We supply flying camera and sensor carriers to integrators, who fit their own instruments and sell the result to survey and inspection crews. We need a battery-powered six-rotor survey drone that carries a heavy instrument and travels in a van.

1. Volume: 120 a year. It is a middle-priced professional product; reliability and repair come before the last saving in cost.
2. Payload 9 kg. Mass ready to fly without payload: 14.9 kg.
3. Batteries of 44.4 V nominal; at most 2,700 W in loaded hover; at least 20 minutes of loaded hover.
4. Full thrust at least 1.75 times the take-off weight. Each motor's seat must take 100 N upward.
5. At most 2.7 m across in flight. Packed, it stands on its own landing gear within 700 x 600 x 1,200 mm, with no tools and no loose parts.
6. Existing payloads clamp to two 12 mm round bars at 155 mm centres, and need room 280 mm wide and 250 mm high above the ground. They plug into a sealed 12-pole M16 socket: 44.4 V at 5 A, trigger, time pulse, gimbal control and Ethernet.
7. A light camera, up to 0.5 kg, hangs under the nose, isolated from rotor vibration.
8. It lands at 1 m/s with full payload without lasting damage.
9. Dust and rain: IP54.
10. A fault in one motor or its controller must leave the others powered.
11. Batteries are changed by hand. A damaged arm is replaced without scrapping the body.
12. The maker has a general machining, sheet-metal and plastics shop, with outside suppliers for casting, forging, moulding, extrusion, rubber, springs, coating and electronics. None of them lays up carbon fibre.

## Design

**What 9 kg of payload means for every part**

Carbon laminate is out of reach, so the structure is aluminium. I estimate 17 kg without payload, about 2 kg over the target, and size for 26 kg at take-off, or 255 N. Hover then takes 255 / 6 = 42.5 N a rotor. The arms are sized by the 100 N at a motor seat, the legs by the landing: ½ x 26 x 1² = 13 J.

**Large, slow rotors save the battery**

A 768 mm rotor lifting 42.5 N needs 260 W of ideal power, from T^1.5 / √(2ρA). Six need 1,560 W. With a 70% efficient propeller and an 85% efficient motor, that is 2,620 W. Motors 600 mm from the centre would pack smaller, but leave room only for 568 mm propellers, and hover would take about 3,550 W. I put the motors at 800 mm, which leaves 32 mm between tips.

Each rotor is driven directly; a gearbox would add wear and mass at a speed the motor reaches unaided. Hover needs about 1.4 N·m at 2,470 rpm, against 1.6 rated. Full thrust, 85 N at 3,500 rpm, needs about 2.9 N·m, against a 3.5 peak. At 100 rpm/V the winding would reach 4,440 rpm unloaded. Two rubber-sealed 6902 bearings carry the rotor. Lift passes through the shaft's head and a retainer under the lower bearing, about 85 N on a bearing rated near 4 kN.

A one-piece propeller is 768 mm long. Set crosswise it is wider than the packed space, and turned along the folded arm it would reach about 1,380 mm high. So each has two folding blades. At full speed a blade pulls an estimated 1.5 kN. On its 8 mm bush, through a 6 mm root, that is 1,500 / 48 = 31 MPa.

**Arms that fold upward**

The hinge lies 447 mm above the ground and the pod reaches 587 mm beyond it. Folded down, the arm would end at least 140 mm below the floor. Folded up by 88° it leans 3° past upright and stays there. Two friction bushes give 3 N·m against about 5 N·m of a level arm's weight, so they brake an arm that is let go.

The flight moment at the joint is 100 x 0.536 = 54 N·m. A side latch would put it through one hook, whose play would rattle. Instead an M45 x 1.5 collar draws the arm's flange against the root. A sprung catch drops into a ratchet in the last quarter turn and stops the collar from loosening. The collar stays captive on the arm.

The tube is 35 x 0.8 mm in 7075. It sees about 70 MPa under 100 N, and about 210 at the rivet hole if the hole triples it, against a yield near 480. A 25 mm tube of the same wall would bend nearly three times as far.

**Two thin plates, 60 mm apart**

At the root the moment is about 67 N·m. One 1.5 mm plate, 64 mm wide, would see 67,000 / 24 = 2,800 MPa. Two such plates, 60 mm apart, take it as a push and a pull of 1.1 kN. Milled root blocks join them at each arm, and bonded 1 mm webs close the sides and carry shear. The blocks are pinned and screwed, not bonded, so a root can be replaced.

**Packs and payload share two frames**

Two 22.2 V, 27 Ah packs lie side by side under the body. A thicker tray could carry them, but the payload hangs below them too. So a 7075 bridge over the packs and a hanger under them form a closed frame, twice, bolted to standoffs between the plates. The 1.2 mm tray guides the packs and carries their front stop. The 12 mm rails pass through the hangers.

**Legs that bend to soften a landing**

Each leg is a 25 x 1.2 mm 7075 strut, splayed 18°, which yields at about 2.1 kN on its skid. By then the two struts have taken about 13 J, and I estimate 24 J with the skids, frame, hangers and arms. Load goes with the root of energy, so 13 J gives 2.1 x √(13/24) = 1.55 kN a leg. I take 1.6 kN, which is 12.5 g. With the root block as fulcrum, that pulls some 2.2 kN on each inner mount bolt. Two ribs over each mount take this into both plates.

**Power, leads and weather**

Hover draws 2,700 / 44.4 = 61 A. The packs are in series, each behind a 250 A fuse, and either plug cuts everything. Each arm has its own 40 A fuse and an 80 A controller in its pod. The fuses are soldered in, which saves holders but makes a blown one a bench job. Leads run inside the arms; a coil at each fold has 45 mm of slack, of which folding takes 31.

The shell, housing, hatch and belly cover sit on gaskets, and a membrane vent equalises pressure. The pods have no gasket: their controllers are potted, and each lid has a drain. The satellite receiver and compass stand on posts above the rear deck, away from the power leads.

**Processes for 120 aircraft**

Plates, webs, ribs, bridges and hangers are laser-cut, so changes cost no tooling. Joints, pods and motor parts are turned or milled. The shell is ASA sheet formed over one tool; an injection mould of that size would not pay. The smaller plastic covers are printed. Only the blades, 1,440 a year in two hands, are injection-moulded: they must match each other, and a gate at the root lays the glass fibres along the span.

**Assembly and service**

Roots, ribs, leg mounts and webs go on the lower plate. The belly cover brings in the power board, and every loom is plugged in while the frame is open. Then come the upper plate, bridges, avionics, legs and tray, then arms and covers. Propellers and packs come last, after the motor test. For service the power board comes down 50 mm on its cover, once packs, tray and bridges are off. To change an arm root, lower the board and unplug the loom. For a front or rear arm also lift the shell, then take off the nose cap and the rim-lug screw over a front root, or the avionics board and its post over a rear one. Take out the screws and drive the pins on into the block.

**Check against the brief**

- Mass 14.9 kg: missed, at an estimated 17 kg. This is the price of aluminium. Does the buyer accept it? I see no cheap way to save 2.1 kg.
- Payload 9 kg: to be tested in flight.
- 2,700 W: calculated at 2,620 W for the rotors alone. That leaves 80 W for electronics and lamps, but not for a payload that draws its full 5 A; to be tested. With that payload's 44.4 x 5 = 222 W it is missed, at 2,620 + 80 + 222 = 2,922 W. The limit must rise for such payloads, if the buyer agrees: motors at 880 mm with 848 mm propellers would save 2,620 x 80 / 848 = 247 W, but 0.2 kg of added weight would use up the 25 W then left.
- 20 minutes: 44.4 x 27 = 1,199 Wh, of which 85% lasts 22.6 minutes at 2,700 W and 20.9 at 2,922 W; to be tested.
- Thrust: 510 / 255 = 2.0 by calculation; to be tested on sagging packs.
- 100 N at a motor seat: the tube has ample margin; joint and root are to be proof-tested. The arm's resonance against rotor speed is also to be tested.
- Span: met, 2,368 mm of 2,700.
- Packed: met, about 602 x 520 x 1,035 mm in 700 x 600 x 1,200, by hand, with nothing loose. The blades must be folded first.
- Payload bars: met, 12 mm at 155 mm centres. Socket: fitted. A 5 A fuse would have no margin at a steady 5 A, so it has one of 7.5 A. That no longer guards the contacts, rated at 5 A, against a small overload: they and their leads are to be tested at 7.5 A. A test doesn't raise a rating, though: the supplier must confirm one of 7.5 A, or the feed needs an electronic limit just above 5 A. Room: met, 315 mm between the hanging antennas and 286 mm under the hangers, for 280 and 250.
- Nose camera: four silicone mounts; isolation to be tested.
- Landing at 1 m/s: to be tested at full payload. The struts hold by calculation, 1.6 kN against 2.1, except beside the dowel hole in each clamp, which the sum leaves out. That stress is to be worked out, and the hole moved a quarter turn round the tube if it yields. The skids, which carry the load near their ends until the tees ground, are to be tested too. A 6 mm hanger treated as a plain beam would reach about 540 MPa at its middle screw hole, above yield, and pass only if the frame's corners shared the moment. The hangers are therefore 8 mm thick, which leaves 5 mm of metal beside the 3 mm hole instead of 3: 540 x 3 / 5 = 324 MPa, against a yield near 480. But if the hole triples the full section's 324 x 5 / 8 = 203 MPa, its edge reaches about 610 and yields. The hangers must be deeper between the rails: 14 mm instead of 10 would halve it. At 2 g in flight the edge sees under 100 MPa.
- IP54: to be tested, and doubtful at the motors, which are vented and open to dust. Their windings and magnets are coated and their bearings rubber-sealed, so that dust should do no harm. If grit jams the 0.4 mm air gap, the vents must be screened and the cooling checked again.
- One fault leaves the others powered: to be tested. The separate fuses provide for it only if rated above the 12 x 4.2 = 50.4 V of full packs. Ordinary ATO fuses stop at 32 V, so a higher rating must be specified. The supply must also hold up while one blows. Control on the remaining rotors, yaw above all, is to be tested.
- Batteries by hand: met, with two thumb screws and two plugs. Replaceable arm: met at the hinge, by driving out its pin. Changing a front root is to be tested, as there is little room to draw the rim-lug screw in its way. If it won't come out, that lug must be screwed down from above.
- Price: not costed.

The model that follows has no cure for the mass, nor the longer arms and larger propellers, nor the deeper hangers. I hold its release for those hangers, the sum at the struts' dowel holes, the arm fuses' rating, the payload's contacts and leads, and for the buyer's answers on mass and power.

design.py (build123d, millimetres) builds the pieces and their assembly, and ends with product, the parts list, where each made piece names the folder of its shop programs. Its other words: bodies: what moves as one, the first standing still; joins: how the copies of a body hold; joints: a tree, each at 0 in the pose drawn; stops: copies that meet at the end of a range; springs: their two ends; cables: drawn only; order: each copy with the way it comes from, and how far; show: about six seconds of the product at work; carries: the load of its use; yearly: how many are made in a year; spec: the ratings, loads, sizes and flows of such a product; drives: what moves each axis; tools: tool points with their payload; balances: it walks, flies, swims or balances. Part 1 of 4:

FILE: design.py
"""Six-rotor survey drone with folding arms and folding propellers."""

from functools import cache
from math import atan2, cos, degrees, hypot, radians, sin, sqrt, tan

from build123d import *


# ---------------------------------------------------------------- sizes

# Layout. The nose points to -y; arm 1 points to +x.
ARMS = 6
ROTOR_R = 800
DIHEDRAL = 5
ARM_Z = 410  # where the arm axes meet
PITCH = {2.5: 0.45, 3: 0.5, 4: 0.7, 5: 0.8, 6: 1.0, 8: 1.25}
CLEAR = {2.5: 2.9, 3: 3.4, 4: 4.5, 5: 5.5}
SINK_D = 6.72  # the head of an M3 ISO 10642
GLUE, TUBE_GLUE = 0.1, 0.3  # on the diameter: between machined faces, and on drawn tube
CLINCH = {3: (4.2, 6.3, 1.5), 4: (5.4, 7.9, 2)}  # shank, body and height of self-clinching nuts

# Centre frame
PLATE_T, FRAME_H, LOWER_Z = 1.5, 60, 390.5
FLOOR_Z = LOWER_Z + PLATE_T
UPPER_Z = FLOOR_Z + FRAME_H
TOP_Z = UPPER_Z + PLATE_T
LOWER_OUTLINE = [(34, -192), (34, -150), (62, -150), (66, -121), (138, -80), (138, -48), (176, -48), (176, 38), (187, 48), (187, 80), (138, 80), (52, 130), (40, 156)]
UPPER_OUTLINE = [(42.5, -166.5), (66.5, -142.5), (78, -111), (135, -78), (135, 78), (99, 124), (87, 177), (44, 201)]
UPPER_WINDOWS = [(0, -92, 50, 58), (0, 0, 44, 82), (0, 92, 50, 62),  # x, y, width, length
                 *((s * x, y, width, length) for s in (1, -1) for x, y, width, length in ((68, 37, 54, 54), (90, -38, 18, 30), (55, -74, 42, 32)))]
STANDOFF_D, STANDOFF_TAP = 7, 12
STANDOFF_AT = (112, 60)  # over the bridges that carry packs and payload
RIB_Y, RIB_T, RIB_X, RIB_BOLTS, RIB_FOOT, RIB_BAR, RIB_TAP = 11, 8, (70, 115), (75, 111), 14, 6, 11  # ribs that take a leg's moment into both plates
WEB_T, WEB_R, WEB_BEND, WEB_TAB, WEB_PLAY, TAB_LEAD = 1, 131, 2, 12, 0.3, 0.8
WEB_TAB_AT, END_WEB_Y, END_WEB_W, END_TAB_AT = 54, 131, 75.4, 18
WEB_HOLE_D, WEB_HOLE_AT, WEB_HOLE_UP = 6, 44, 10  # for a coaxial lead
CAMERA_WAY_D, COAX_WAY_D, GROMMET_LIP = 12, 10, 1.5  # ways for leads and their plugs
SOCKET_X, SOCKET_CUT, SOCKET_SCREWS, VENT_D = 20, (15.4, 30.4), 39, 12  # pack sockets and M12 vent
BELLY_OPENING, BELLY_LAND, BELLY_T, BELLY_SEAL, BELLY_SET, BELLY_DROP = (98, 118), 13, 1.2, 1, 0.8, 50  # the power board comes down on this cover, as far as its leads' slack allows
PAYLOAD_WAYS = {"trigger": (-16, -116), "supply": (0, -116), "data": (16, -116)}  # for the leads of the payload socket

# Root block and sleeve. Arm pieces have z along the arm and y up; sleeve and insert have y down, away from their hinge.
BLOCK_S, BLOCK_T, BLOCK_W, BLOCK_BORE = 134, 15, 64, 50
WEB_START = BLOCK_W / 2 + WEB_PLAY
BLOCK_SCREW_R, BLOCK_SCREW_Y, BLOCK_TAP = 126.5, 26, 8
BLOCK_PIN, BLOCK_PIN_Y, BLOCK_PIN_HOLE = (3, 6), 19, 7  # aim the root and carry its shear; driven on into the block, they free it
BLOCK_POCKET, BLOCK_POCKET_R, BLOCK_FACE = (27, 17), 3.5, 2  # flank scallops: from this x, to this y
FOLD_S = 265
SLEEVE_L = FOLD_S - BLOCK_S
THREAD_D, THREAD_P, THREAD_Z = 45, 1.5, (-23.5, -14.5)  # M45 x 1.5
NOSE_D, NOSE_LEAD, RELIEF_D, RELIEF_W, NOSE_L = 43, 2, 42.7, 2.5, 17
FLARE_D, SPIGOT_D = 57, BLOCK_BORE - GLUE
SLEEVE_OUTSIDE = [(NOSE_D / 2 - NOSE_LEAD, 0), (NOSE_D / 2, -NOSE_LEAD), (NOSE_D / 2, THREAD_Z[1]), (THREAD_D / 2, THREAD_Z[1] - 1), (THREAD_D / 2, -30),
                  (25, 16 - SLEEVE_L), (FLARE_D / 2, 2 - SLEEVE_L, 40), (FLARE_D / 2, -SLEEVE_L)]
SLEEVE_SPIGOT = [(SPIGOT_D / 2, -SLEEVE_L), (SPIGOT_D / 2, 0.5 - SLEEVE_L - BLOCK_T), (SPIGOT_D / 2 - 0.5, -SLEEVE_L - BLOCK_T)]
HARNESS_D, HARNESS_T, HARNESS_Z, HARNESS_GRIP = 47.6, 3, -SLEEVE_L, 0.2  # the grommet grips each of an arm's leads in a hole of its own
ARM_LEADS = {"plus": (4.2, 2.3, -1.5), "minus": (4.2, -2.3, -1.5), "signal": (2.4, 0, 2.6)}  # diameter, and place in the bundle
HARNESS_SPREAD = 1.4
SLEEVE_DRAIN_D, SLEEVE_DRAIN_Z = 3, HARNESS_Z + HARNESS_T + 2  # at the lowest place of the arm, outside the grommet
SLEEVE_INSIDE = [(HARNESS_D / 2, -SLEEVE_L - BLOCK_T), (HARNESS_D / 2, HARNESS_Z + HARNESS_T), (23.4, HARNESS_Z + HARNESS_T), (23.4, 29 - SLEEVE_L), (21.4, -33), (19.8, -30), (19.8, -NOSE_L)]
CLOCK_PIN = (4, 6)  # clocks the sleeve in its block

# Fold: upward and 3 degrees past upright, so that the aircraft stays on its skids
PIN_D, PIN_L, PIN_Y, PIN_Z, PIN_STOP, KNOCK_OUT_D = 6, 22, -14.5, -7, (5.8, 0.6), 3
TONGUE_W, TONGUE_R, TONGUE_WRAP, HEEL, HEEL_Z, FOLD = 11, 6, 173, 6.25, -4, 88
BUSH_D, BUSH_L, BUSH_FLANGE, BUSH_GRIP = 8, 6, (12, 1), 0.03  # tight on the pin: two take 3 N m, against 5 of a level arm's weight
FORK_W, FORK_TOP, FORK_DEPTH, FORK_R, FORK_LEAD, CHEEK_R, PIN_SEAT_D = 13.1, -5.5, HEEL - PIN_Z, 3, 0.6, 9, 8
WAY_D, WAY_Y, NOSE_POCKETS, NOSE_POCKET_D = 15, 7, [(14, -2), (-14, -2)], 9
RING_BORE, RING_CORD, GROOVE_W, GROOVE_DEPTH = 18, 1.5, 2, 1.15
FLANGE_T, INSERT_L, INSERT_BORE = 6, 50, 31
# A ratchet in the flange of the insert, behind a plain land that holds the pawl up until the collar is 0.4 from its seat
TEETH, TOOTH_W, TOOTH_ROOT, TOOTH_R, TOOTH_RAMP, TONGUE_SECTOR = 24, 3.4, 19.5, 0.8, 20, 19

# Lock collar and catch; both threads start at a set angle to what is milled, so the catch ends on top
COLLAR_Z, COLLAR_D, RIM_D, RIM_W, BAND_Z, BLANK_D = (-24, 9), 48.2, 50, 3, (-6, 6), 64
COLLAR_BORE, COLLAR_NECK, COLLAR_TURNS = 43.4, 35.5, 18
THREAD_LATE = 360 // TEETH  # bare, the collar seats one tooth late, so that coat and scatter never leave the pawl over the tongue, where there are no teeth
RIVET_D, RIVET_HOLE, RIVET_HEAD = 3.2, 3.3, (6.5, 1.1)  # clocks and secures the tube on the insert, and its head stops the loose collar
RIVET_Z = COLLAR_Z[1] + COLLAR_TURNS * THREAD_P + RIVET_HEAD[0] / 2 + 0.25
FLUTES, FLUTE_R, FLUTE_DEPTH = (165, 190, 215, 245, 270, 295, 325, 355), 4, 0.8
LUG = [(-19, 10), (-19, 24), (-2, 31.5), (3, 31.5), (11, 18)]
CATCH_Y, CATCH_Z, CATCH_T, CATCH_PLAY, CATCH_FLOOR, CATCH_LIFT = 27.5, 0, 6, 0.2, 23, 8
CATCH_PIN, CATCH_WINDOW, WINDOW_DEPTH, CATCH_UNDER, PADDLE_L = (2.5, 12), (6.5, 22), 16, 1.8, 30
PAWL_ANGLE, PAWL_TIP, PAWL_R, PAWL_BACK, PAWL_PLAY, PAWL_THROAT = 45, 19.9, 0.6, 40, 0.15, 22.4
SPRING_X, SPRING_D, SPRING_WIRE, SPRING_SEAT, SPRING_POCKET = -15, 4, 0.5, 18.7, 4.4  # 3.6 to 5.5 N at the thumb
SPRING_L, SPRING_FREE, SPRING_COILS = CATCH_Y - SPRING_SEAT, 12.7, 8

# Pinch clamps of the pods and the legs; heights are from the tube's surface
CLAMP_WALL, CLAMP_PLAY, CLAMP_FILLET, EAR_W, EAR_H = 2.5, 0.15, 5.3, 14, 8
PINCH_H, PINCH_SEAT, PINCH_CBORE = 4, 5, 6.5
SLIT_W, SLIT_SAW, SLIT_H = 1.5, 40, 18
CLAMP_PIN = (3, 6)  # clocks and secures the tube, and is driven through to free it

# Arm tube and motor pod. The pod's origin is the middle of the motor seat.
TUBE_D, TUBE_WALL = 35, 0.8
POD_D, POD_H, POD_WALL, POD_ROOF, POD_RISE, LID_T, LID_D = 85, 26, 1.5, 2, 12, 1.2, 84
ROTOR_S = ROTOR_R / cos(radians(DIHEDRAL))
POD_Z = ARM_Z + ROTOR_R * tan(radians(DIHEDRAL)) + POD_RISE
CLAMP_ROOT, CLAMP_STOP, CLAMP_END, CLAMP_BACK = 40, 47, 84, 43  # from the motor axis
NECK_W, NECK_R, POD_WAY_D = 42, 6.5, 18
POD_PINCH, POD_SLIT = (7, 22), 24  # from the clamp's mouth
TUBE_L = round(ROTOR_S - CLAMP_STOP - FOLD_S - FLANGE_T, 1)
LID_SCREW_R, LID_BOSS_R, LID_TAP = 38, 3.6, 6
PILOT_D, PILOT_H, PILOT_BORE, PHASE_HOLE = 27.9, 1.8, 24, (-30, 11)
ESC_SIZE, ESC_X, ESC_SCREWS, PAD_T = (34, 54, 14), 5, 40, 0.5
LAMP_X, LAMP_D, LAMP_H, DRAIN = -24, 22, 20, (30, 14, 3)

# Outrunner, z from the motor seat
MOTOR_D, MOTOR_H, MOTOR_PCD = 80, 35, 40
BEARING_BORE, BEARING_D, BEARING_W, BEARING_Z = 15, 28, 7, (2, 17)  # 6902
BASE_H, BASE_WINDOW, BASE_SPOKE = 7, (19.5, 38.5), 8
STATOR_D, STATOR_BORE, STATOR_Z, STATOR_H, SLOTS, POLES, AIR_GAP = 70, 34, 12, 12, 24, 28, 0.4
BEARING_TOP, SEAT_D = BEARING_Z[1] + BEARING_W, BEARING_D - 0.02  # N7 seats
WAVE_H = 0.8
BELL_Z, BELL_ROOF, BELL_HUB, BELL_NOSE_D, BELL_ROOM_D = 8, 2, (31, 27), 19.5, 76
MAGNET_RING_D, MAGNET_H, YOKE_T = 77.6, 14, 1.9
BELL_SEAT = BEARING_TOP + WAVE_H
VENTS, BELL_VENT, BELL_SPOKE = 6, (19, 35), 7
SHAFT_HEAD, SHAFT_PRESS, SHAFT_JOURNAL, SHAFT_HOLLOW, SHAFT_FLOOR = (18, 3), 15.04, 14.99, 12, 13
RETAINER_D, SHOULDER_D, SPACER_D, SPACER_BORE = 19, 25.5, 17.5, 15.1
SPACER_L = BEARING_Z[1] - BEARING_Z[0] - BEARING_W - 0.1  # short, so that the wave washer's preload passes through the balls
BASE_OUTSIDE = [(STATOR_BORE / 2 - 0.53, BEARING_TOP), (STATOR_BORE / 2 - 0.03, BEARING_TOP - 0.5), (STATOR_BORE / 2 - 0.03, STATOR_Z), (18.5, STATOR_Z), (18.5, BASE_H), (MOTOR_D / 2, BASE_H)]
LOWER_SEAT = [(SEAT_D / 2 + 0.4, 0), (SEAT_D / 2, 0.4), (SEAT_D / 2, BEARING_Z[0] + BEARING_W), (SHOULDER_D / 2, BEARING_Z[0] + BEARING_W)]
UPPER_SEAT = [(SEAT_D / 2 + 0.4, BEARING_TOP), (SEAT_D / 2, BEARING_TOP - 0.4), (SEAT_D / 2, BEARING_Z[1]), (SHOULDER_D / 2, BEARING_Z[1])]

# Folding propeller
PROP_R, PIVOT_R, PROP_PCD = 384, 46, 23
HUB_W, HUB_T, HUB_BLOCK, HUB_BLOCK_R, CAP_T, HUB_HOLE = 29, 4, 54, 4, 2, (20, 10)
HUB_PILOT, HUB_SCREW_D, HUB_BOLT_D, PIVOT_D = SHAFT_HEAD[0] + 0.05, 3.2, 6.05, 6.2
BOLT_SHOULDER, BOLT_THREAD, BOLT_HEAD = (6, 12), (5, 9.5), (10, 4.5)  # ISO 7379 shoulder screw
BLADE_BUSH_D, BLADE_PLAY = 8, 0.2  # clamped between hub and cap, it takes the pull of the blade, 1.5 kN at full speed
ROOT_W, ROOT_T, CUFF_L, CUFF_R, WASHER_D, WASHER_T, SPRING_GAP = 26, 6, 24, 1.5, 22, 0.5, 0.7
BLADE_BUSH_L = SPRING_GAP + ROOT_T + 2 * WASHER_T
HUB_H = HUB_T + BLADE_BUSH_L
# Leading edge, trailing edge, angle, thickness, and fullness from aerofoil (0) to oval shank (1): in the cuff, then at even stations to the tip
SHANK = (12.6, -12.6, 0, 5.8, 1)
BLADE_SECTIONS = [(16.5, -18.5, 8, 6, 0.5), (21.5, -26, 13, 5.3, 0.1), (25, -32, 12.5, 4.5, 0), (26.5, -36, 11, 3.9, 0), (26.5, -36, 10, 3.6, 0), (25, -32.5, 9, 3.4, 0),
                  (23, -28.5, 8.2, 3.1, 0), (21, -24.5, 7.5, 2.8, 0), (19, -20.8, 7, 2.6, 0), (17, -17, 6.6, 2.4, 0), (15, -13.5, 6.3, 2.2, 0), (13, -10, 6, 2, 0)]
BLADE_L, BLADE_STEP = PROP_R - PIVOT_R, 27
BLADE = [(CUFF_L - 1, *SHANK), *((BLADE_L - BLADE_STEP * (len(BLADE_SECTIONS) - i), *row) for i, row in enumerate(BLADE_SECTIONS, 1))]
CAMBER, TRAILING_T, GATE_FLAT = 0.04, 1, 0.4  # for 41 N at 2,430 rpm and 85 N at 3,500

# Landing gear
SPLAY, SKID_X, SKID_Z, SKID_D, SKID_L, SKID_WALL = 18, 286, 15, 16, 460, 1.2
FOAM_D, FOAM_L, STRUT_D, STRUT_WALL = 30, 88, 25, 1.2
LEG_L = (LOWER_Z - SKID_Z) / cos(radians(SPLAY))
LEG_X = SKID_X - (LOWER_Z - SKID_Z) * tan(radians(SPLAY))
TEE_FLOOR, TEE_BOLT_Z, TEE_BOLT_D, TEE_FLAT, TEE_SEAT_D = 14, 26, 4.2, 13.8, 10
TEE_FOOT_R, TEE_FLANK = 10.2, 20  # the foot is rounded about the skid, and stays clear of the ground up to twice the take-off weight
TEE_OUTSIDE = [(14.5, 46), (15, 45), (15, 12), (12, -4), (12, -10.5)]
TEE_BORE = STRUT_D + TUBE_GLUE
TEE_INSIDE = [(TEE_BORE / 2 + 0.4, TEE_OUTSIDE[0][1]), (TEE_BORE / 2, TEE_OUTSIDE[0][1] - 0.4), (TEE_BORE / 2, TEE_FLOOR)]
MOUNT_W, MOUNT_FLOOR, MOUNT_NECK, MOUNT_L, MOUNT_LAND, MOUNT_PINCH, MOUNT_SLIT = 31, 8, 20, 48, 27, (6, 18), 12
MOUNT_TAIL = [(RIB_X[0], -9), (81, -9), (104, -16), (133.5, -16)]  # the underside of the tail that lies under the ribs
STRUT_L = round(LEG_L - MOUNT_FLOOR - TEE_FLOOR, 1)

# Battery tray, payload rails and camera mount
PACK_W, PACK_L, PACK_H, PACK_GAP, PACK_PLAY, PACK_Z = 123, 250, 54, 4, 0.5, 308.5
PACK_X = (PACK_W + PACK_GAP) / 2
RUNNER_W, RUNNER_H, RUNNER_SPAN, PACK_HANDLE = 10, 3.5, 99, (54, 26, 8)
TRAY_T, TRAY_BEND, TRAY_HALF, TRAY_FLANGE, TRAY_WALL_H = 1.2, 1.5, PACK_X + PACK_W / 2 + PACK_PLAY, 144, 54
TRAY_FRONT, TRAY_WALL_Y, TRAY_EAR_Y, TRAY_SCREW = PACK_L / 2 + PACK_PLAY, 120, (33, 54), (138, 43)
BOX_HALF, CORNER_Z = 135.5, (7, TRAY_WALL_H)  # each wall ends in a flange at the front
LIP_T, LIP_H, LIP_EAR, LIP_SCREW = 2, 10, (113, 18), (131.5, 12)  # stops the packs, and ties the two flanges together
TRAY_WINDOWS = [(s * PACK_X, y, 83, length) for s in (1, -1) for y, length in ((-91, 42), (0, 100), (91, 42))]
GUIDE_T, GUIDE_Y, GUIDE_TAPER = 3, (-68, 120), 36  # between the packs' inner runners
GUIDE_W = 2 * (PACK_X - PACK_PLAY) - RUNNER_SPAN - RUNNER_W
GATE_T, GATE_BEND, GATE_W, GATE_H, GATE_KEY, GATE_R, GATE_SCREW = 2, 2, 68, 50, (158.5, 10), 6, (22, 144)  # its key stands behind the plate's edge, so it fits one way only
PAD_SIZE, PAD_Y, PAD_SQUEEZE = (34, 16), 91, 1.5
RAIL_D, RAIL_WALL, RAIL_L, RAIL_Y, RAIL_SPAN, RAIL_DROP = 12, 1, 190, -82, 155, 10.5  # 12 mm payload rails at 155 centres
# A bridge over the packs and a hanger under them close two frames, which carry packs and payload
HANGER_T, HANGER_H, HANGER_SCREW_X = 8, 10, 40
BRIDGE_T, BRIDGE_POST, BRIDGE_BEAM, BRIDGE_SEAT, BRIDGE_RELIEF, BRIDGE_TAP = 6, (127, 135), 15, 17, (68, 5), 12
BRIDGE_SCREW_X = sum(BRIDGE_POST) / 2
DAMPER_D, DAMPER_H, DAMPER_X, DAMPER_Y = 10, 14, 26, 13
CAMERA_RING, CAMERA_BAND, CAMERA_T, CAMERA_Y, CAMERA_HUB = (122, 74), 7, 3, -170, 30
PEG_D, PEG_L = 10, 68
OUTLET_D, OUTLET_BODY = 16, (24, 10)  # the payload socket, M16 x 1

# Shell, nose cap, housing and puck
GASKET_T, GASKET_SET, GASKET_W = 3, 2, 5  # free, fitted, and wide
SHELL_Z, DECK_Z, SHELL_T, SHELL_DRAFT, SHELL_R = TOP_Z + GASKET_SET, 490, 1.8, 18, 5
SHELL_RIM = [(42, -166), (66, -142), (90, -68), (121, -71), (121, 82), (97, 124), (86, 176), (44, 200)]
SHELL_FACETS = [((64, -100, DECK_Z), (76, 165, DECK_Z), (116, 80, 470)), ((0, -100, DECK_Z), (64, -100, DECK_Z), (41, -164, 459))]
SHELL_POSTS, POST_D, POST_TAP = [(31, -12), (-31, -12), (31, 44), (-31, 44)], 7, 8
TAIL_POSTS = [(44, 162), (-44, 162)]  # tie the puck to the frame
RIM_LUGS = [(1, 12), (3, 31), (3, 111), (6, 24)]  # centre the shell and hold its rim down: a side of the rim, and how far along it
RIM_LUG_T, RIM_LUG_H, RIM_LUG_L, RIM_LUG_TAB, RIM_LUG_SCREW, RIM_SCREW_H, RIM_LUG_TAP = 8, 9.5, 20, (7, 12), 16.5, 7, 7  # inward from the rim, and up from the plate
RIM_SEAL, RIM_SEAL_SET = 1.5, 1.35  # a rubber washer under each rim screw seals it, and takes up the scatter of the formed wall
DECK_WINDOW = (0, 18, 42, 76)
NOSE_LEVELS = [(FLOOR_Z + 2, [(37, -END_WEB_Y - 0.5), (51, -149), (26, -152)]), (411, [(37, -END_WEB_Y - 0.5), (63, -173), (29, -181)]), (UPPER_Z, [(37, -END_WEB_Y - 0.5), (66, -144), (42, -166)])]
NOSE_ROOM = [(FLOOR_Z + 4, [(34, -END_WEB_Y), (46, -148), (26, -151.5)]), (412, [(34, -END_WEB_Y), (58, -171), (29, -178.5)]), (UPPER_Z - 2, [(34, -END_WEB_Y), (54, -152), (40, -165)])]
NOSE_SCREW, NOSE_BOSS, LENS_Y, LENS_Z, LENS_D = (36, -152), (8, 12), -161, 422, 14
HOUSING_Z, HOUSING_T, HOUSING_DRAFT, HOUSING_R = DECK_Z + GASKET_SET, 1.8, 4, 6
HOUSING_BASE = [(42, -43), (56, -27), (69, 102), (22, 128)]
HOUSING_BROW, HOUSING_SLOPE = (-31, 523), 11.5
HATCH_SIZE, HATCH_R, HATCH_T, HATCH_AT, HATCH_OPENING = (88, 84), 16, 2, 47, (76, 72)
HATCH_SCREW, SWITCH_AT, SWITCH_D = (33.5, -6), (-29, 22), 12
HATCH_SEAL, HATCH_SET, HATCH_PLUG, HATCH_PLAY = 1.5, 1, 4, 0.5
HATCH_TOP = HATCH_SET + HATCH_T
PUCK_Y, PUCK_Z, PUCK_D, PUCK_TOP_D, PUCK_SEAM, PUCK_H, PUCK_WALL, PUCK_PCD, PUCK_POST_D = 160, 562, 72, 65, 12, 31, 2, 44, 8
PUCK_POST_L = PUCK_Z - DECK_Z
PUCK_WAY_D, DOUBLER_T, DOUBLER_R = 12, 1.5, 7  # the way passes the plug of the puck's lead
MAST_AT, MAST_D, MAST_H, MAST_BORE, MAST_ROOF, MAST_PCD, HELIX_D, HELIX_H = (169, 62), 30, 40, 15, 16, 22, 28, 46
WHIP_AT, SMA_D, SMA_P = (164, -36), 6.35, 0.7  # SMA bulkhead

# Electronics
BOARD_T, BOARD_POST_D, BOARD_POST_H = 1.6, 5, 8
POWER_BOARD, POWER_T, POWER_HOLES, POWER_Y = (92, 112), 2, (80, 100), 10
ESC_PLUG_X, ESC_PLUG_PITCH, ESC_PLUG_H, THROTTLE_X, ROW_Y, ROW_PITCH = 39, 7.2, 24, 19.5, -3, 22  # an XT60 and a signal plug for each arm, in three rows
PACK_PADS, LINK_PLUG = {"plus": (18, 58.5), "minus": (-22, 58.5)}, (0, 0)
FEED_ROW, FEEDS = -41, {"supply A": -11, "payload": 0, "supply B": 11}  # latching plugs, each behind its own fuse
FEED_SOCKET_H, FEED_H = 8, 17  # bare, and with its plug
PACK_HOLE, ESC_HOLE = 5, 4.5  # for 8 AWG, and for the pins of an XT60
FUSE_X, FUSE_PITCH, FUSE_SLOT = 29.5, 9.3, (6, 2)  # an ATO blade fuse, soldered in beside each XT60
AVIONICS_BOARD, AVIONICS_HOLES, AVIONICS_Y = (110, 64), (100, 54), 102
PLUG_ROW, PLUGS = -26, {"supply A": -37, "rail A": -17, "link": 0, "rail B": 19, "supply B": 37}  # on the avionics board
RADIO_PLUG = (48, -14)
IMU_TRAY, IMU_T, IMU_DAMPERS, AUTOPILOT = (44, 114), 1.5, (32, 100), (44, 84, 13)
GEL_WAIST, GEL_INSERT = 4, 4.5  # 107 g on four mounts of 0.4 N/mm: 19 Hz, under the rotors' 31 to 58
LINK_SIZE, LINK_AT, LINK_SCREWS = (40, 72, 22), (58, -25), 50  # on the upper plate, which takes its heat
RECEIVER_SIZE, RECEIVER_AT, CONTROL_Y = (30, 52, 12), (-58, -26), 86


# ---------------------------------------------------------------- helpers

def both_sides(half):
    """A whole outline from its +x half."""
    return [*half, *((-x, y) for x, y in reversed(half))]


def quarters(x, y):
    return [(x, y), (-x, y), (-x, -y), (x, -y)]


def polar(r, angle):
    return r * cos(radians(angle)), r * sin(radians(angle))


def turned_by(angle, points):
    return [polar(hypot(x, y), degrees(atan2(y, x)) + angle) for x, y in points]


def half_section(points):
    """The section of a turned piece from (r, z); a third number is the radius of an arc that ends there."""
    with BuildSketch(Plane.XZ) as section:
        with BuildLine():
            for a, b in zip(points, [*points[1:], points[0]]):
                if len(b) == 3:
                    RadiusArc(a[:2], b[:2], b[2])
                else:
                    Line(a[:2], b)
        make_face()
    return section.sketch


def rounded(points, radius):
    """A polygon with round corners."""
    with BuildSketch() as outline:
        with BuildLine():
            FilletPolyline(*points, radius=radius, close=True)
        make_face()
    return outline.sketch


def spoked_windows(count, radii, spoke, first):
    """The openings between spokes; the first spoke lies at the angle given."""
    with BuildSketch() as windows:
        Circle(radii[1])
        Circle(radii[0], mode=Mode.SUBTRACT)
        with PolarLocations(radii[1] / 2 + 1, count, first):
            Rectangle(radii[1], spoke, mode=Mode.SUBTRACT)
        fillet(windows.vertices(), 3.5)
    return windows.sketch


def tapped(d, depth):
    """Blind tapped holes at the present locations, drilled three pitches deeper."""
    Hole(d / 2, depth)
    Hole((d - PITCH[d]) / 2, depth + 3 * PITCH[d])


def facet(a, b, c):
    """The plane through three points, facing up."""
    normal = (Vector(b) - Vector(a)).cross(Vector(c) - Vector(a))
    return Plane(a, z_dir=normal if normal.Z > 0 else -normal)


# ---------------------------------------------------------------- places

def spoke(k):
    return Rot(0, 0, 360 / ARMS * k)


def arm(k, s=FOLD_S):
    """On the axis of arm k, s from the centre: z along the arm, y up."""
    return spoke(k) * Pos(0, 0, ARM_Z) * Rot(0, -DIHEDRAL, 0) * Location(Plane.YZ) * Pos(0, 0, s)


def fold(k):
    """On the joint face of arm k, with the hinge on top."""
    return arm(k) * Rot(0, 0, 180)


def pod(k, z=0.0):
    return spoke(k) * Pos(ROTOR_R, 0, POD_Z + z)


def prop(k, z=0.0):
    """On the bell of rotor k, x along the blades."""
    return pod(k, MOTOR_H + z) * Rot(0, 0, 90)


def pivot(k, blade, z=0.0):
    return prop(k, z) * Rot(0, 0, 180 * blade) * Pos(PIVOT_R, 0, 0)


def leg(side, t=0.0):
    """On the axis of a leg, t above its skid."""
    return Rot(0, 0, 180 * side) * Pos(SKID_X, 0, SKID_Z) * Rot(0, -SPLAY, 0) * Pos(0, 0, t)


def bracket(side):
    return Rot(0, 0, 180 * side) * Pos(0, 0, LOWER_Z)


def channel(k):
    """The side and the row of arm k's plugs on the power board."""
    x, y = polar(1, 360 / ARMS * k)
    return (1 if x > 0 else -1), ROW_Y + ROW_PITCH * round(y)


def pinch_seat(mouth, d, t):
    """Under the head of a clamp's screw, t in from the mouth; d is the tube's diameter."""
    return mouth.location * Pos(PINCH_SEAT, d / 2 + PINCH_H, -t) * Rot(0, 90, 0)


def pin_seat(mouth, d, t):
    """On the outside of a clamp, opposite its ear, z pointing in."""
    return mouth.location * Pos(0, -d / 2 - CLAMP_WALL, -t) * Rot(-90, 0, 0)


def rim_place(side, along, hand):
    """On the upper plate, under the shell's rim: x inward, y up."""
    a, b = (Vector(hand * x, y, TOP_Z) for x, y in SHELL_RIM[side:side + 2])
    heading = (b - a).normalized()
    return Plane(a + along * heading, x_dir=hand * Vector(0, 0, 1).cross(heading), z_dir=hand * heading).location


FLIP = Rot(180, 0, 0)
EACH, SIDES = range(ARMS), range(2)
CLAMP = Plane((0, 0, -POD_RISE), x_dir=(0, -1, 0), z_dir=(-cos(radians(DIHEDRAL)), 0, -sin(radians(DIHEDRAL))))  # in the pod: z toward the body, y up
MOUNT = Plane((LEG_X, 0, 0), x_dir=(cos(radians(SPLAY)), 0, sin(radians(SPLAY))), z_dir=(-sin(radians(SPLAY)), 0, cos(radians(SPLAY))))  # in the leg mount: z up the leg
POD_MOUTH = CLAMP.offset(CLAMP_END)  # a clamp's mouth: z out of it, y toward its ear
MOUNT_MOUTH = Plane(MOUNT.offset(-MOUNT_L).origin, x_dir=(0, -1, 0), z_dir=-MOUNT.z_dir)
CATCH_BED = Plane((0, CATCH_FLOOR, CATCH_Z), x_dir=(1, 0, 0), z_dir=(0, 1, 0))
FLUTE_CENTRES = [polar(RIM_D / 2 + FLUTE_R - FLUTE_DEPTH, a) for a in FLUTES]
ROOF = Plane((0, *HOUSING_BROW), x_dir=(1, 0, 0), z_dir=(0, -sin(radians(HOUSING_SLOPE)), cos(radians(HOUSING_SLOPE))))
HATCH = ROOF.location * Pos(0, HATCH_AT, 0)
BLOCK_LEVEL = arm(0, BLOCK_S).inverse()  # the aircraft's frame, seen from a root block
BLOCK_SCREWS = [p for k in EACH for p in turned_by(360 / ARMS * k, [(BLOCK_SCREW_R, BLOCK_SCREW_Y), (BLOCK_SCREW_R, -BLOCK_SCREW_Y)])]
BLOCK_PINS = [p for k in EACH for p in turned_by(360 / ARMS * k, [(BLOCK_SCREW_R, BLOCK_PIN_Y), (BLOCK_SCREW_R, -BLOCK_PIN_Y)])]
STANDOFFS = quarters(*STANDOFF_AT)
HANGER_Y = (-STANDOFF_AT[1], STANDOFF_AT[1])
HANGER_SCREWS = (-HANGER_SCREW_X, 0, HANGER_SCREW_X)
FLOOR_SCREWS = [(x, y) for y in HANGER_Y for x in HANGER_SCREWS]
RIB_INNER, RIB_OUTER = (quarters(x, RIB_Y) for x in RIB_BOLTS)
RIM_PLACES = [rim_place(side, along, hand) for hand in (1, -1) for side, along in RIM_LUGS]
RIM_SCREW = Pos((RIM_SCREW_H - GASKET_SET) * tan(radians(SHELL_DRAFT)), RIM_SCREW_H) * Rot(0, 0, -SHELL_DRAFT) * Rot(0, -90, 0)  # on the skirt, z out of it
LUG_SCREWS = [tuple((place * Pos(RIM_LUG_SCREW, 0)).position)[:2] for place in RIM_PLACES]
CORNERS = (30, 150, 210, 330)
WEB_SLOTS = [Rot(0, 0, c - 30 * s) * Pos(WEB_R - WEB_T / 2, s * WEB_TAB_AT) * Rot(0, 0, 90) for c in CORNERS for s in (1, -1)]
WEB_SLOTS += [Pos(x, y) for x, y in quarters(END_TAB_AT, END_WEB_Y - WEB_T / 2)]
WEB_HOLES = [Rot(0, 0, -30 * s) * Pos(WEB_R - WEB_T, s * WEB_HOLE_AT, WEB_HOLE_UP) * Rot(0, 90, 0) for s in (1, -1)]
CAMERA_DAMPERS = [(x, CAMERA_Y + y) for x, y in quarters(DAMPER_X, DAMPER_Y)]
IMU_POSTS = quarters(IMU_DAMPERS[0] / 2, IMU_DAMPERS[1] / 2)
POWER_POSTS = [(x, POWER_Y + y) for x, y in quarters(POWER_HOLES[0] / 2, POWER_HOLES[1] / 2)]
AVIONICS_POSTS = [(x, AVIONICS_Y + y) for x, y in quarters(AVIONICS_HOLES[0] / 2, AVIONICS_HOLES[1] / 2)]
PUCK_POSTS = [polar(PUCK_PCD / 2, a) for a in (270, 30, 150)]
MASTS, WHIPS = ([(s * x, y) for s in (1, -1)] for x, y in (MAST_AT, WHIP_AT))
MAST_SCREWS = [(x, y + s * MAST_PCD / 2) for x, y in MASTS for s in (1, -1)]
COAX_HOLES = [(s * 104, MAST_AT[1] + 11) for s in (1, -1)]
MOTOR_SCREWS = [polar(MOTOR_PCD / 2, 45 + 90 * i) for i in range(4)]
PROP_SCREWS = [polar(PROP_PCD / 2, 45 + 90 * i) for i in range(4)]
LID_SCREWS = [polar(LID_SCREW_R, 120 * i) for i in range(3)]
ESC_POINTS = [(ESC_X, s * ESC_SCREWS / 2) for s in (1, -1)]
LINK_POINTS = [(LINK_AT[0], LINK_AT[1] + s * LINK_SCREWS / 2) for s in (1, -1)]
BELLY_SCREWS = [(i * (BELLY_OPENING[0] + BELLY_LAND + 1) / 2, POWER_Y + j * (BELLY_OPENING[1] + BELLY_LAND + 1) / 2) for i in (-1, 0, 1) for j in (-1, 0, 1) if i or j]
TRAY_H = LOWER_Z - PACK_Z + TRAY_T
CAMERA_Z = LOWER_Z - DAMPER_H - CAMERA_T
SHELL_POST_L = DECK_Z - SHELL_T - TOP_Z
TAIL_POST_L = SHELL_POST_L - DOUBLER_T


# ---------------------------------------------------------------- centre frame

def belly_outline(land):
    with BuildSketch() as outline:
        with Locations((0, POWER_Y)):
            RectangleRounded(BELLY_OPENING[0] + 2 * land, BELLY_OPENING[1] + 2 * land, 6)
    return outline.sketch


def make_belly_cover():
    with BuildPart() as cover:
        extrude(belly_outline(BELLY_LAND), BELLY_T)
        with Locations(*BELLY_SCREWS, *POWER_POSTS):
            Hole(CLEAR[3] / 2)
    return cover.part


def make_belly_gasket():
    with BuildPart() as seal:
        extrude(belly_outline(BELLY_LAND) - belly_outline(0), BELLY_SEAL)
        with Locations(*BELLY_SCREWS):
            Hole(CLEAR[3] / 2)
    return seal.part


def make_lower_plate():
    with BuildPart() as plate:
        with BuildSketch():
            add(rounded(both_sides(LOWER_OUTLINE), 4))
            add(belly_outline(0), mode=Mode.SUBTRACT)
            with Locations(*WEB_SLOTS):
                Rectangle(WEB_TAB + WEB_PLAY, WEB_T + WEB_PLAY, mode=Mode.SUBTRACT)
        extrude(amount=PLATE_T)
        with Locations(*BLOCK_SCREWS, *STANDOFFS, *RIB_INNER, *RIB_OUTER, *quarters(*TRAY_SCREW)):
            Hole(CLEAR[4] / 2)
        with Locations(*BLOCK_PINS):
            Hole(BLOCK_PIN[0] / 2 + 0.05)
        with Locations(*CAMERA_DAMPERS, *MAST_SCREWS):
            Hole(CLEAR[3] / 2)
        with Locations(*WHIPS):
            Hole(SMA_D / 2 + 0.075)
        with Locations(*MASTS, *COAX_HOLES, *PAYLOAD_WAYS.values()):
            Hole(COAX_WAY_D / 2)
        with Locations(*quarters(*GATE_SCREW)[:2]):
            Hole(CLINCH[4][0] / 2)
        with Locations(*BELLY_SCREWS):
            Hole(CLINCH[3][0] / 2)
    return plate.part


def make_upper_plate():
    with BuildPart() as plate:
        with BuildSketch():
            add(rounded(both_sides(UPPER_OUTLINE), 4))
            for x, y, width, length in UPPER_WINDOWS:
                with Locations((x, y)):
                    RectangleRounded(width, length, 8, mode=Mode.SUBTRACT)
            with Locations(*WEB_SLOTS):
                Rectangle(WEB_TAB + WEB_PLAY, WEB_T + WEB_PLAY, mode=Mode.SUBTRACT)
            for place in RIM_PLACES:
                with Locations(Pos(0, 0, -TOP_Z) * place * Pos(sum(RIM_LUG_TAB) / 2, 0) * Rot(-90, 0, 0)):
                    Rectangle(RIM_LUG_TAB[1] - RIM_LUG_TAB[0] + WEB_PLAY, RIM_LUG_T + WEB_PLAY, mode=Mode.SUBTRACT)
        extrude(amount=PLATE_T)
        with Locations(*BLOCK_SCREWS, *STANDOFFS, *RIB_OUTER):
            Hole(CLEAR[4] / 2)
        with Locations(*BLOCK_PINS):
            Hole(BLOCK_PIN[0] / 2 + 0.05)
        with Locations(*SHELL_POSTS, *TAIL_POSTS, *LUG_SCREWS, *IMU_POSTS, *AVIONICS_POSTS, *quarters(*NOSE_SCREW)[:2]):
            Hole(CLEAR[3] / 2)
        with Locations(*LINK_POINTS):
            Hole(CLINCH[3][0] / 2)
    return plate.part


def post(d, length, thread, depth):
    """A round pillar, tapped at both ends."""
    with BuildPart() as pillar:
        Cylinder(d / 2, length, align=(Align.CENTER, Align.CENTER, Align.MIN))
        chamfer(pillar.edges().filter_by(GeomType.CIRCLE), 0.3)
        with Locations((0, 0, 0), (0, 0, length)):
            tapped(thread, depth)
    return pillar.part


def make_standoff():
    return post(STANDOFF_D, FRAME_H, 4, STANDOFF_TAP)


def make_shell_post():
    return post(POST_D, SHELL_POST_L, 3, POST_TAP)


def make_tail_post():
    return post(POST_D, TAIL_POST_L, 3, POST_TAP)


def make_puck_post():
    return post(PUCK_POST_D, PUCK_POST_L, 3, POST_TAP)


def make_camera_peg():
    return post(PEG_D, PEG_L, 4, STANDOFF_TAP)


def make_leg_rib():
    """Stands between the plates, over a leg mount; x is outward, y up."""
    (inner, outer), post_x = RIB_X, 2 * RIB_BOLTS[1] - RIB_X[1]
    foot_x = 2 * RIB_BOLTS[0] - inner
    with BuildPart() as rib:
        with BuildSketch():
            Polygon((inner, 0), (outer, 0), (outer, FRAME_H), (post_x - 2, FRAME_H), (inner, RIB_FOOT), align=None)
            add(rounded([(foot_x, RIB_BAR), (post_x, RIB_BAR), (post_x, FRAME_H - RIB_FOOT + 6), (foot_x, RIB_FOOT + 4)], 3), mode=Mode.SUBTRACT)
        extrude(amount=RIB_T)
        with Locations(*[Pos(x, y, RIB_T / 2) * Rot(90, 0, 0) for x, y in ((RIB_BOLTS[0], 0), (RIB_BOLTS[1], 0), (RIB_BOLTS[1], FRAME_H))]):
            tapped(4, RIB_TAP)
    return rib.part


def web_tab():
    """A pair of tabs, one into each plate, with their lead-ins."""
    with BuildSketch() as tab:
        Rectangle(WEB_TAB, FRAME_H + 2 * PLATE_T)
        chamfer(tab.vertices(), TAB_LEAD)
    return tab.sketch


def make_corner_web():
    """Closes a corner of the hexagon; the corner lies on +x."""
    with BuildPart() as web:
        with BuildSketch(Plane.XY.offset(-PLATE_T)):
            with BuildLine():
                for r, bend in ((WEB_R, WEB_BEND + WEB_T), (WEB_R - WEB_T, WEB_BEND)):
                    FilletPolyline(*turned_by(-30, [(r, WEB_START)]), (r / cos(radians(30)), 0), *turned_by(30, [(r, -WEB_START)]), radius=bend)
                for s in (1, -1):
                    Line(*turned_by(-30 * s, [(WEB_R, s * WEB_START), (WEB_R - WEB_T, s * WEB_START)]))
            make_face()
        extrude(amount=FRAME_H + 2 * PLATE_T)
        with BuildSketch(Plane.XY.offset(-PLATE_T), Plane.XY.offset(FRAME_H)):
            Circle(2 * WEB_R)
            with Locations(*[Rot(0, 0, -30 * s) * Pos(WEB_R, s * WEB_TAB_AT) for s in (1, -1)]):
                Rectangle(4 * WEB_T, WEB_TAB, mode=Mode.SUBTRACT)
        extrude(amount=PLATE_T, mode=Mode.SUBTRACT)
        chamfer([e for end in (0, -1) for e in web.edges().group_by(Axis.Z)[end] if abs(e.length - WEB_T) < 1e-3], TAB_LEAD)
        with Locations(*WEB_HOLES):
            Hole(WEB_HOLE_D / 2, 2 * WEB_T)
    return web.part


def end_web():
    with BuildSketch() as web:
        Rectangle(END_WEB_W, FRAME_H)
        with GridLocations(2 * END_TAB_AT, 1, 2, 1):
            add(web_tab())
    return web.sketch


def make_front_web():
    with BuildPart() as web:
        extrude(end_web(), WEB_T)
        Hole(CAMERA_WAY_D / 2)
    return web.part


def make_rear_web():
    with BuildPart() as web:
        extrude(end_web(), WEB_T)
        with GridLocations(2 * SOCKET_X, 1, 2, 1):
            Box(*SOCKET_CUT, 4 * WEB_T, mode=Mode.SUBTRACT)
        with GridLocations(2 * SOCKET_X, SOCKET_SCREWS, 2, 2):
            Hole(CLEAR[3] / 2)
        Hole(VENT_D / 2 + 0.1)
    return web.part


def block_scallops():
    with BuildSketch() as scallops:
        with GridLocations(2 * BLOCK_POCKET[0] + 20, 1, 2, 1):
            RectangleRounded(20, 2 * BLOCK_POCKET[1], BLOCK_POCKET_R)
    return scallops.sketch


def make_root_block():
    """Square to the arm; its top and bottom are level, between the plates."""
    bottom, top = (Plane(BLOCK_LEVEL * Pos(0, 0, z)) for z in (FLOOR_Z, UPPER_Z))
    with BuildPart() as block:
        Box(BLOCK_W, FRAME_H + 10, BLOCK_T, align=(Align.CENTER, Align.CENTER, Align.MAX))
        split(bisect_by=bottom, keep=Keep.TOP)
        split(bisect_by=top, keep=Keep.BOTTOM)
        Hole(BLOCK_BORE / 2)
        chamfer(block.edges().filter_by(GeomType.CIRCLE).sort_by(Axis.Z)[-1], 0.6)
        extrude(Plane.XY.offset(-BLOCK_FACE) * block_scallops(), -BLOCK_T, mode=Mode.SUBTRACT)
        with Locations(*[face.location * Pos(*p) for face in (bottom, top) for p in BLOCK_SCREWS[:2]]):
            tapped(4, BLOCK_TAP)
        with Locations(*[face.location * Pos(*p) for face in (bottom, top) for p in BLOCK_PINS[:2]]):
            Hole(BLOCK_PIN[0] / 2, BLOCK_PIN_HOLE)
        with Locations(Pos(-BLOCK_W / 2, 0, -BLOCK_T / 2) * Rot(0, -90, 0)):
            Hole(CLOCK_PIN[0] / 2, BLOCK_W / 4)
    return block.part


# ---------------------------------------------------------------- arm

def fork_slot(wider=0.0):
    with BuildSketch() as slot:
        with Locations((0, FORK_TOP + wider)):
            RectangleRounded(FORK_W + 2 * wider, NOSE_D / 2 + FORK_R + 2 * wider, FORK_R + wider, align=(Align.CENTER, Align.MAX))
    return slot.sketch


def make_root_sleeve():
    """The fixed half of the fold; the joint face is z = 0."""
    with BuildPart() as sleeve:
        revolve(half_section([(0, 0), *SLEEVE_OUTSIDE, *SLEEVE_SPIGOT, *SLEEVE_INSIDE, (0, -NOSE_L)]), Axis.Z)
        with BuildSketch(Plane.XY.offset(THREAD_Z[0])):
            Circle(THREAD_D)
            Circle(RELIEF_D / 2, mode=Mode.SUBTRACT)
        extrude(amount=-RELIEF_W, mode=Mode.SUBTRACT)
        with BuildSketch():
            with Locations((0, WAY_Y)):
                Circle(RING_BORE / 2 + GROOVE_W)
                Circle(RING_BORE / 2, mode=Mode.SUBTRACT)
        extrude(amount=-GROOVE_DEPTH, mode=Mode.SUBTRACT)
        with Locations((0, WAY_Y)):
            CounterSinkHole(WAY_D / 2, WAY_D / 2 + 0.5, NOSE_L + 1, counter_sink_angle=90)
        with Locations(*NOSE_POCKETS):
            Hole(NOSE_POCKET_D / 2, NOSE_L - 2)
        extrude(fork_slot(), -FORK_DEPTH, mode=Mode.SUBTRACT)
        extrude(fork_slot(FORK_LEAD), -FORK_LEAD, taper=45, mode=Mode.SUBTRACT)
        with BuildSketch(Plane.YZ):  # the cheeks are rounded, for the insert to swing round
            with Locations((CHEEK_R - NOSE_D / 2, -CHEEK_R)):
                Rectangle(CHEEK_R + 1, CHEEK_R + 1, align=(Align.MAX, Align.MIN))
                Circle(CHEEK_R, mode=Mode.SUBTRACT)
        extrude(amount=NOSE_D, both=True, mode=Mode.SUBTRACT)
        with Locations(Pos(PIN_L / 2, PIN_Y, PIN_Z) * Rot(0, 90, 0)):
            CounterSinkHole(PIN_D / 2, PIN_D / 2 + 0.4, PIN_L, counter_sink_angle=90)
            Hole(PIN_STOP[0] / 2, PIN_L + PIN_STOP[1])
            Hole(KNOCK_OUT_D / 2, NOSE_D)
            Cylinder(PIN_SEAT_D / 2, NOSE_D, align=(Align.CENTER, Align.CENTER, Align.MIN), mode=Mode.SUBTRACT)
        with Locations(Pos(SPIGOT_D / 2, 0, -SLEEVE_L - BLOCK_T / 2) * Rot(0, 90, 0)):
            Hole(CLOCK_PIN[0] / 2 + 0.05, 4)
        with Locations(Pos(0, FLARE_D / 2, SLEEVE_DRAIN_Z) * Rot(-90, 0, 0)):
            Hole(SLEEVE_DRAIN_D / 2, 8)
    return sleeve.part


INSERT_D = TUBE_D - 2 * TUBE_WALL - TUBE_GLUE
INSERT_OUTSIDE = [(INSERT_D / 2 - 0.5, FLANGE_T + INSERT_L), (INSERT_D / 2, FLANGE_T + INSERT_L - 1), (INSERT_D / 2, FLANGE_T), (NOSE_D / 2 - 0.4, FLANGE_T), (NOSE_D / 2, FLANGE_T - 0.4)]


def heel(z):
    """(y, z) on the flat that lies on the floor of the fork when the arm is folded."""
    return PIN_Y - (HEEL + (z - PIN_Z) * cos(radians(FOLD))) / sin(radians(FOLD)), z


def tongue_side():
    """The tongue seen along its pin, in (y, z)."""
    with BuildSketch() as side:
        with BuildLine():
            crown = CenterArc((PIN_Y, PIN_Z), TONGUE_R, 0, -TONGUE_WRAP)
            Polyline(crown @ 1, heel(HEEL_Z), (-NOSE_D / 2 - 1, 0), (PIN_Y + TONGUE_R, 0), crown @ 0)
        make_face()
    return side.sketch


TOOTH_WALLS = [a for a in range(0, 360, 360 // TEETH) if abs(a - 180 / TEETH - 270) > TONGUE_SECTOR + 180 / TEETH]


def tooth_gap():
    """A gap of the ratchet, from outside the flange: its radial wall, on +x, stops the collar unscrewing, and its ramp lets it tighten."""
    root = Vector(TOOTH_ROOT + TOOTH_R, -TOOTH_R)
    foot = root + Vector(polar(TOOTH_R, 180 + TOOTH_RAMP))
    return [(NOSE_D / 2 + 1, 0), (root.X, 0), tuple(foot)[:2], tuple(foot + Vector(polar(6, TOOTH_RAMP - 90)))[:2]]


def make_arm_insert():
    """The moving half of the fold, bonded into the tube."""
    with BuildPart() as insert:
        extrude(Plane.YZ * tongue_side(), TONGUE_W / 2, both=True)
        Cylinder(NOSE_D / 2, NOSE_D, mode=Mode.INTERSECT)
        revolve(half_section([*INSERT_OUTSIDE, (NOSE_D / 2, 0), (0, 0), (0, FLANGE_T), (INSERT_BORE / 2, FLANGE_T), (INSERT_BORE / 2, FLANGE_T + INSERT_L)]), Axis.Z)
        split(bisect_by=Plane((0, *heel(0)), z_dir=(0, sin(radians(FOLD)), cos(radians(FOLD)))), keep=Keep.TOP)
        with Locations(Pos(0, WAY_Y) * FLIP):
            CounterSinkHole(WAY_D / 2, WAY_D / 2 + 0.5, FLANGE_T + 1, counter_sink_angle=90)
        with Locations(Pos(0, PIN_Y, PIN_Z) * Rot(0, 90, 0)):
            Hole(BUSH_D / 2, TONGUE_W)
        with BuildSketch(mode=Mode.PRIVATE) as gap:
            with BuildLine():
                crest, wall, foot, ramp = tooth_gap()
                RadiusArc(wall, foot, -TOOTH_R)
                Polyline(foot, ramp, (crest[0], ramp[1]), crest, wall)
            make_face()
        with BuildSketch():
            with Locations(*[Rot(0, 0, a) for a in TOOTH_WALLS]):
                add(gap.sketch)
        extrude(amount=TOOTH_W, mode=Mode.SUBTRACT)
        with Locations(Pos(0, INSERT_D / 2, RIVET_Z) * Rot(-90, 0, 0)):
            Hole(RIVET_HOLE / 2, 3)
    return insert.part


COLLAR_INSIDE = [(THREAD_D / 2 + 0.3, COLLAR_Z[0]), (THREAD_D / 2, COLLAR_Z[0] + 0.3), (THREAD_D / 2, THREAD_Z[1]), (THREAD_D / 2 + 0.15, THREAD_Z[1]), (THREAD_D / 2 + 0.15, THREAD_Z[1] + RELIEF_W),
                 (COLLAR_BORE / 2, THREAD_Z[1] + RELIEF_W), (COLLAR_BORE / 2, FLANGE_T), (COLLAR_NECK / 2, FLANGE_T), (COLLAR_NECK / 2, COLLAR_Z[1])]


def collar_band():
    """The fluted grip, with the lug that carries the catch."""
    with BuildSketch() as band:
        with Locations(Rot(0, 0, 90)):
            Circle(RIM_D / 2)
        add(rounded(LUG, 1))
        fillet([v for v in band.vertices() if abs(hypot(v.X, v.Y) - RIM_D / 2) < 0.01 and v.Y > 0], FLUTE_R)
        with Locations(*FLUTE_CENTRES):
            Circle(FLUTE_R, mode=Mode.SUBTRACT)
    return band.sketch


def catch_window():
    """The opening through which the pawl reaches the ratchet."""
    with BuildSketch(CATCH_BED) as window:
        with Locations((sum(CATCH_WINDOW) / 2, 0)):
            RectangleRounded(CATCH_WINDOW[1] - CATCH_WINDOW[0], CATCH_T + CATCH_PLAY, 2.7)
    return window.sketch

def make_lock_collar():
    with BuildPart() as collar:
        with BuildSketch(Plane.XY.offset(COLLAR_Z[0])):
            Circle(COLLAR_D / 2)
        extrude(amount=COLLAR_Z[1] - COLLAR_Z[0])
        with BuildSketch(Plane.XY.offset(COLLAR_Z[0]), Plane.XY.offset(COLLAR_Z[1] - RIM_W)):
            Circle(RIM_D / 2)
        extrude(amount=RIM_W)
        chamfer([e for e in collar.edges().filter_by(GeomType.CIRCLE) if e.center().Z in COLLAR_Z], 0.5)
        extrude(Plane.XY.offset(BAND_Z[0]) * collar_band(), BAND_Z[1] - BAND_Z[0])
        with Locations(*[(x, y, COLLAR_Z[1]) for x, y in FLUTE_CENTRES]):
            Hole(FLUTE_R, RIM_W)
        revolve(half_section([(0, COLLAR_Z[0]), *COLLAR_INSIDE, (0, COLLAR_Z[1])]), Axis.Z, mode=Mode.SUBTRACT)
        with BuildSketch(CATCH_BED):
            Rectangle(BLANK_D, CATCH_T + CATCH_PLAY)
        extrude(amount=BLANK_D, mode=Mode.SUBTRACT)
        extrude(catch_window(), -WINDOW_DEPTH, mode=Mode.SUBTRACT)
        with Locations(CATCH_BED.location * Pos(SPRING_X, 0)):
            Hole(SPRING_POCKET / 2, CATCH_FLOOR - SPRING_SEAT)
        with Locations((0, CATCH_Y)):
            Hole(CATCH_PIN[0] / 2)
    return collar.part


def catch_side():
    """Thumb paddle on -x, pawl on +x, in the collar's x and y."""
    at = lambda r, back: Vector(turned_by(PAWL_ANGLE, [(r, -PAWL_PLAY - back)])[0])  # along the wall of a tooth, and back from it
    hook, tip = at(PAWL_TIP + PAWL_R, 0), at(PAWL_TIP + PAWL_R, PAWL_R)
    back = tip + Vector(polar(PAWL_R, PAWL_ANGLE + 180 + PAWL_BACK))
    shoulder = back + Vector(polar(3.4, PAWL_ANGLE - 90 + PAWL_BACK))
    with BuildSketch() as side:
        with BuildLine():
            RadiusArc(hook, back, -PAWL_R)
            FilletPolyline(back, shoulder, shoulder + Vector(polar(5.5, PAWL_ANGLE)), (14, CATCH_Y - 0.5), (2, CATCH_Y + 3.7), (-20, CATCH_Y + 2), (-PADDLE_L, CATCH_Y - 0.5), radius=3)
            RadiusArc((-PADDLE_L, CATCH_Y - 0.5), (-PADDLE_L + 0.5, CATCH_Y - 3.3), -1.5)
            FilletPolyline((-PADDLE_L + 0.5, CATCH_Y - 3.3), (-23, CATCH_Y - CATCH_UNDER), (-5, CATCH_Y - CATCH_UNDER), (1.5, CATCH_FLOOR), (11, CATCH_FLOOR), at(PAWL_THROAT + 1.2, 0), hook, radius=1.6)
        make_face()
    return side.sketch


def make_catch():
    """The inboard half of its pawl is a cone, which rides up on the flange as the collar slides home."""
    with BuildPart() as catch:
        extrude(catch_side(), CATCH_T / 2, both=True)
        Cone(PAWL_TIP + CATCH_T / 2, PAWL_TIP, CATCH_T / 2, align=(Align.CENTER, Align.CENTER, Align.MAX), mode=Mode.SUBTRACT)
        with Locations((0, CATCH_Y)):
            Hole(CATCH_PIN[0] / 2 + 0.05)
        with Locations(Pos(SPRING_X, CATCH_Y - CATCH_UNDER) * Rot(90, 0, 0)):
            Hole(SPRING_POCKET / 2, CATCH_UNDER)
    return catch.part


def tube(d, wall, length):
    with BuildPart() as stock:
        with BuildSketch():
            Circle(d / 2)
            Circle(d / 2 - wall, mode=Mode.SUBTRACT)
        extrude(amount=length)
    return stock.part


def ring(outside, bore, high):
    return tube(outside, (outside - bore) / 2, high)


def make_harness_grommet():
    """The arm's loom is made up with the grommet on it."""
    with BuildPart() as plug:
        Cylinder(HARNESS_D / 2, HARNESS_T, align=(Align.CENTER, Align.CENTER, Align.MIN))
        for d, x, y in ARM_LEADS.values():
            with Locations((HARNESS_SPREAD * x, HARNESS_SPREAD * y)):
                Hole((d - HARNESS_GRIP) / 2)
    return plug.part


def make_catch_spring():
    return tube(SPRING_D, SPRING_WIRE, SPRING_L)  # the room that its coils take


TUBE_PIN_Z = ROTOR_S - CLAMP_END + POD_PINCH[1] - FOLD_S - FLANGE_T


def make_arm_tube():
    with BuildPart() as boom:
        add(tube(TUBE_D, TUBE_WALL, TUBE_L))
        with Locations(Pos(0, -TUBE_D / 2, TUBE_PIN_Z) * Rot(90, 0, 0)):
            Hole(CLAMP_PIN[0] / 2 + 0.05, 3)
        with Locations(Pos(0, -TUBE_D / 2, RIVET_Z - FLANGE_T) * Rot(90, 0, 0)):
            Hole(RIVET_HOLE / 2, 3)
    return boom.part


def pod_plan():
    with BuildSketch() as plan:
        Circle(POD_D / 2)
        Rectangle(CLAMP_END + 4, NECK_W, align=(Align.MAX, Align.CENTER))
        fillet([v for v in plan.vertices() if -POD_D / 2 < v.X < 0], NECK_R)
    return plan.sketch


def pod_room():
    with BuildSketch() as room:
        Circle(POD_D / 2 - POD_WALL)
        with Locations(*LID_SCREWS):
            Circle(LID_BOSS_R, mode=Mode.SUBTRACT)
        fillet([v for v in room.vertices() if abs(hypot(v.X, v.Y) - POD_D / 2 + POD_WALL) < 0.01], NECK_R)
    return room.sketch


def clamp_section(d):
    """A pinch clamp round a tube, with its ear on +y."""
    with BuildSketch() as section:
        with Locations(Rot(0, 0, 90)):
            Circle(d / 2 + CLAMP_WALL)
        Rectangle(EAR_W, d / 2 + EAR_H, align=(Align.CENTER, Align.MIN))
        fillet(section.vertices().group_by(Axis.Y)[-1], 2)
        fillet([v for v in section.vertices() if abs(hypot(v.X, v.Y) - d / 2 - CLAMP_WALL) < 0.01 and v.Y > 0], CLAMP_FILLET)
    return section.sketch


def cut_clamp(mouth, d, depth, screws, slit):
    """Bore, lead-in, sawn slit, screw holes and dowel hole of a pinch clamp."""
    r = (d + CLAMP_PLAY) / 2
    with Locations(mouth):
        CounterSinkHole(r, r + 0.5, depth, counter_sink_angle=90)
    with Locations(mouth.location * Pos(0, d / 2 + SLIT_H, -slit) * Rot(0, 90, 0)):
        Cylinder(SLIT_SAW / 2, SLIT_W, mode=Mode.SUBTRACT)
        Box(2 * slit, SLIT_SAW, SLIT_W, align=(Align.MAX, Align.CENTER, Align.CENTER), mode=Mode.SUBTRACT)
    with Locations(*[pinch_seat(mouth, d, t) for t in screws]):
        Hole(1.5, d)
        Hole(CLEAR[3] / 2, PINCH_SEAT)
        Cylinder(PINCH_CBORE / 2, d / 2, align=(Align.CENTER, Align.CENTER, Align.MIN), mode=Mode.SUBTRACT)
    with Locations(pin_seat(mouth, d, screws[1])):
        Hole(CLAMP_PIN[0] / 2, 4)


def make_motor_pod():
    """A cup for the controller under the motor seat, with a pinch clamp for the tube."""
    with BuildPart() as cup:
        extrude(pod_plan(), -POD_H)
        split(bisect_by=CLAMP.offset(CLAMP_ROOT), keep=Keep.BOTTOM)
        extrude(POD_MOUTH * clamp_section(TUBE_D), CLAMP_ROOT - CLAMP_END)
        with BuildSketch():
            Rectangle(2 * CLAMP_BACK, POD_D)
        extrude(amount=POD_H, mode=Mode.SUBTRACT)
        with BuildSketch(Plane.XY.offset(-POD_H)):
            Rectangle(2 * CLAMP_BACK, POD_D)
        extrude(amount=-POD_H, mode=Mode.SUBTRACT)
        extrude(Plane.XY.offset(-POD_ROOF) * pod_room(), -POD_H, mode=Mode.SUBTRACT)
        Cylinder(PILOT_D / 2, PILOT_H, align=(Align.CENTER, Align.CENTER, Align.MIN))
        Hole(PILOT_BORE / 2)
        with Locations(*MOTOR_SCREWS):
            Hole(CLEAR[4] / 2)
        with Locations((PHASE_HOLE[0], 0)):
            Hole(PHASE_HOLE[1] / 2)
        with Locations(*[(x, y, -POD_H) for x, y in LID_SCREWS]):
            tapped(3, LID_TAP)
        with Locations(POD_MOUTH):
            Hole(POD_WAY_D / 2, CLAMP_END - CLAMP_ROOT + 2)
        cut_clamp(POD_MOUTH, TUBE_D, CLAMP_END - CLAMP_STOP, POD_PINCH, POD_SLIT)
    return cup.part
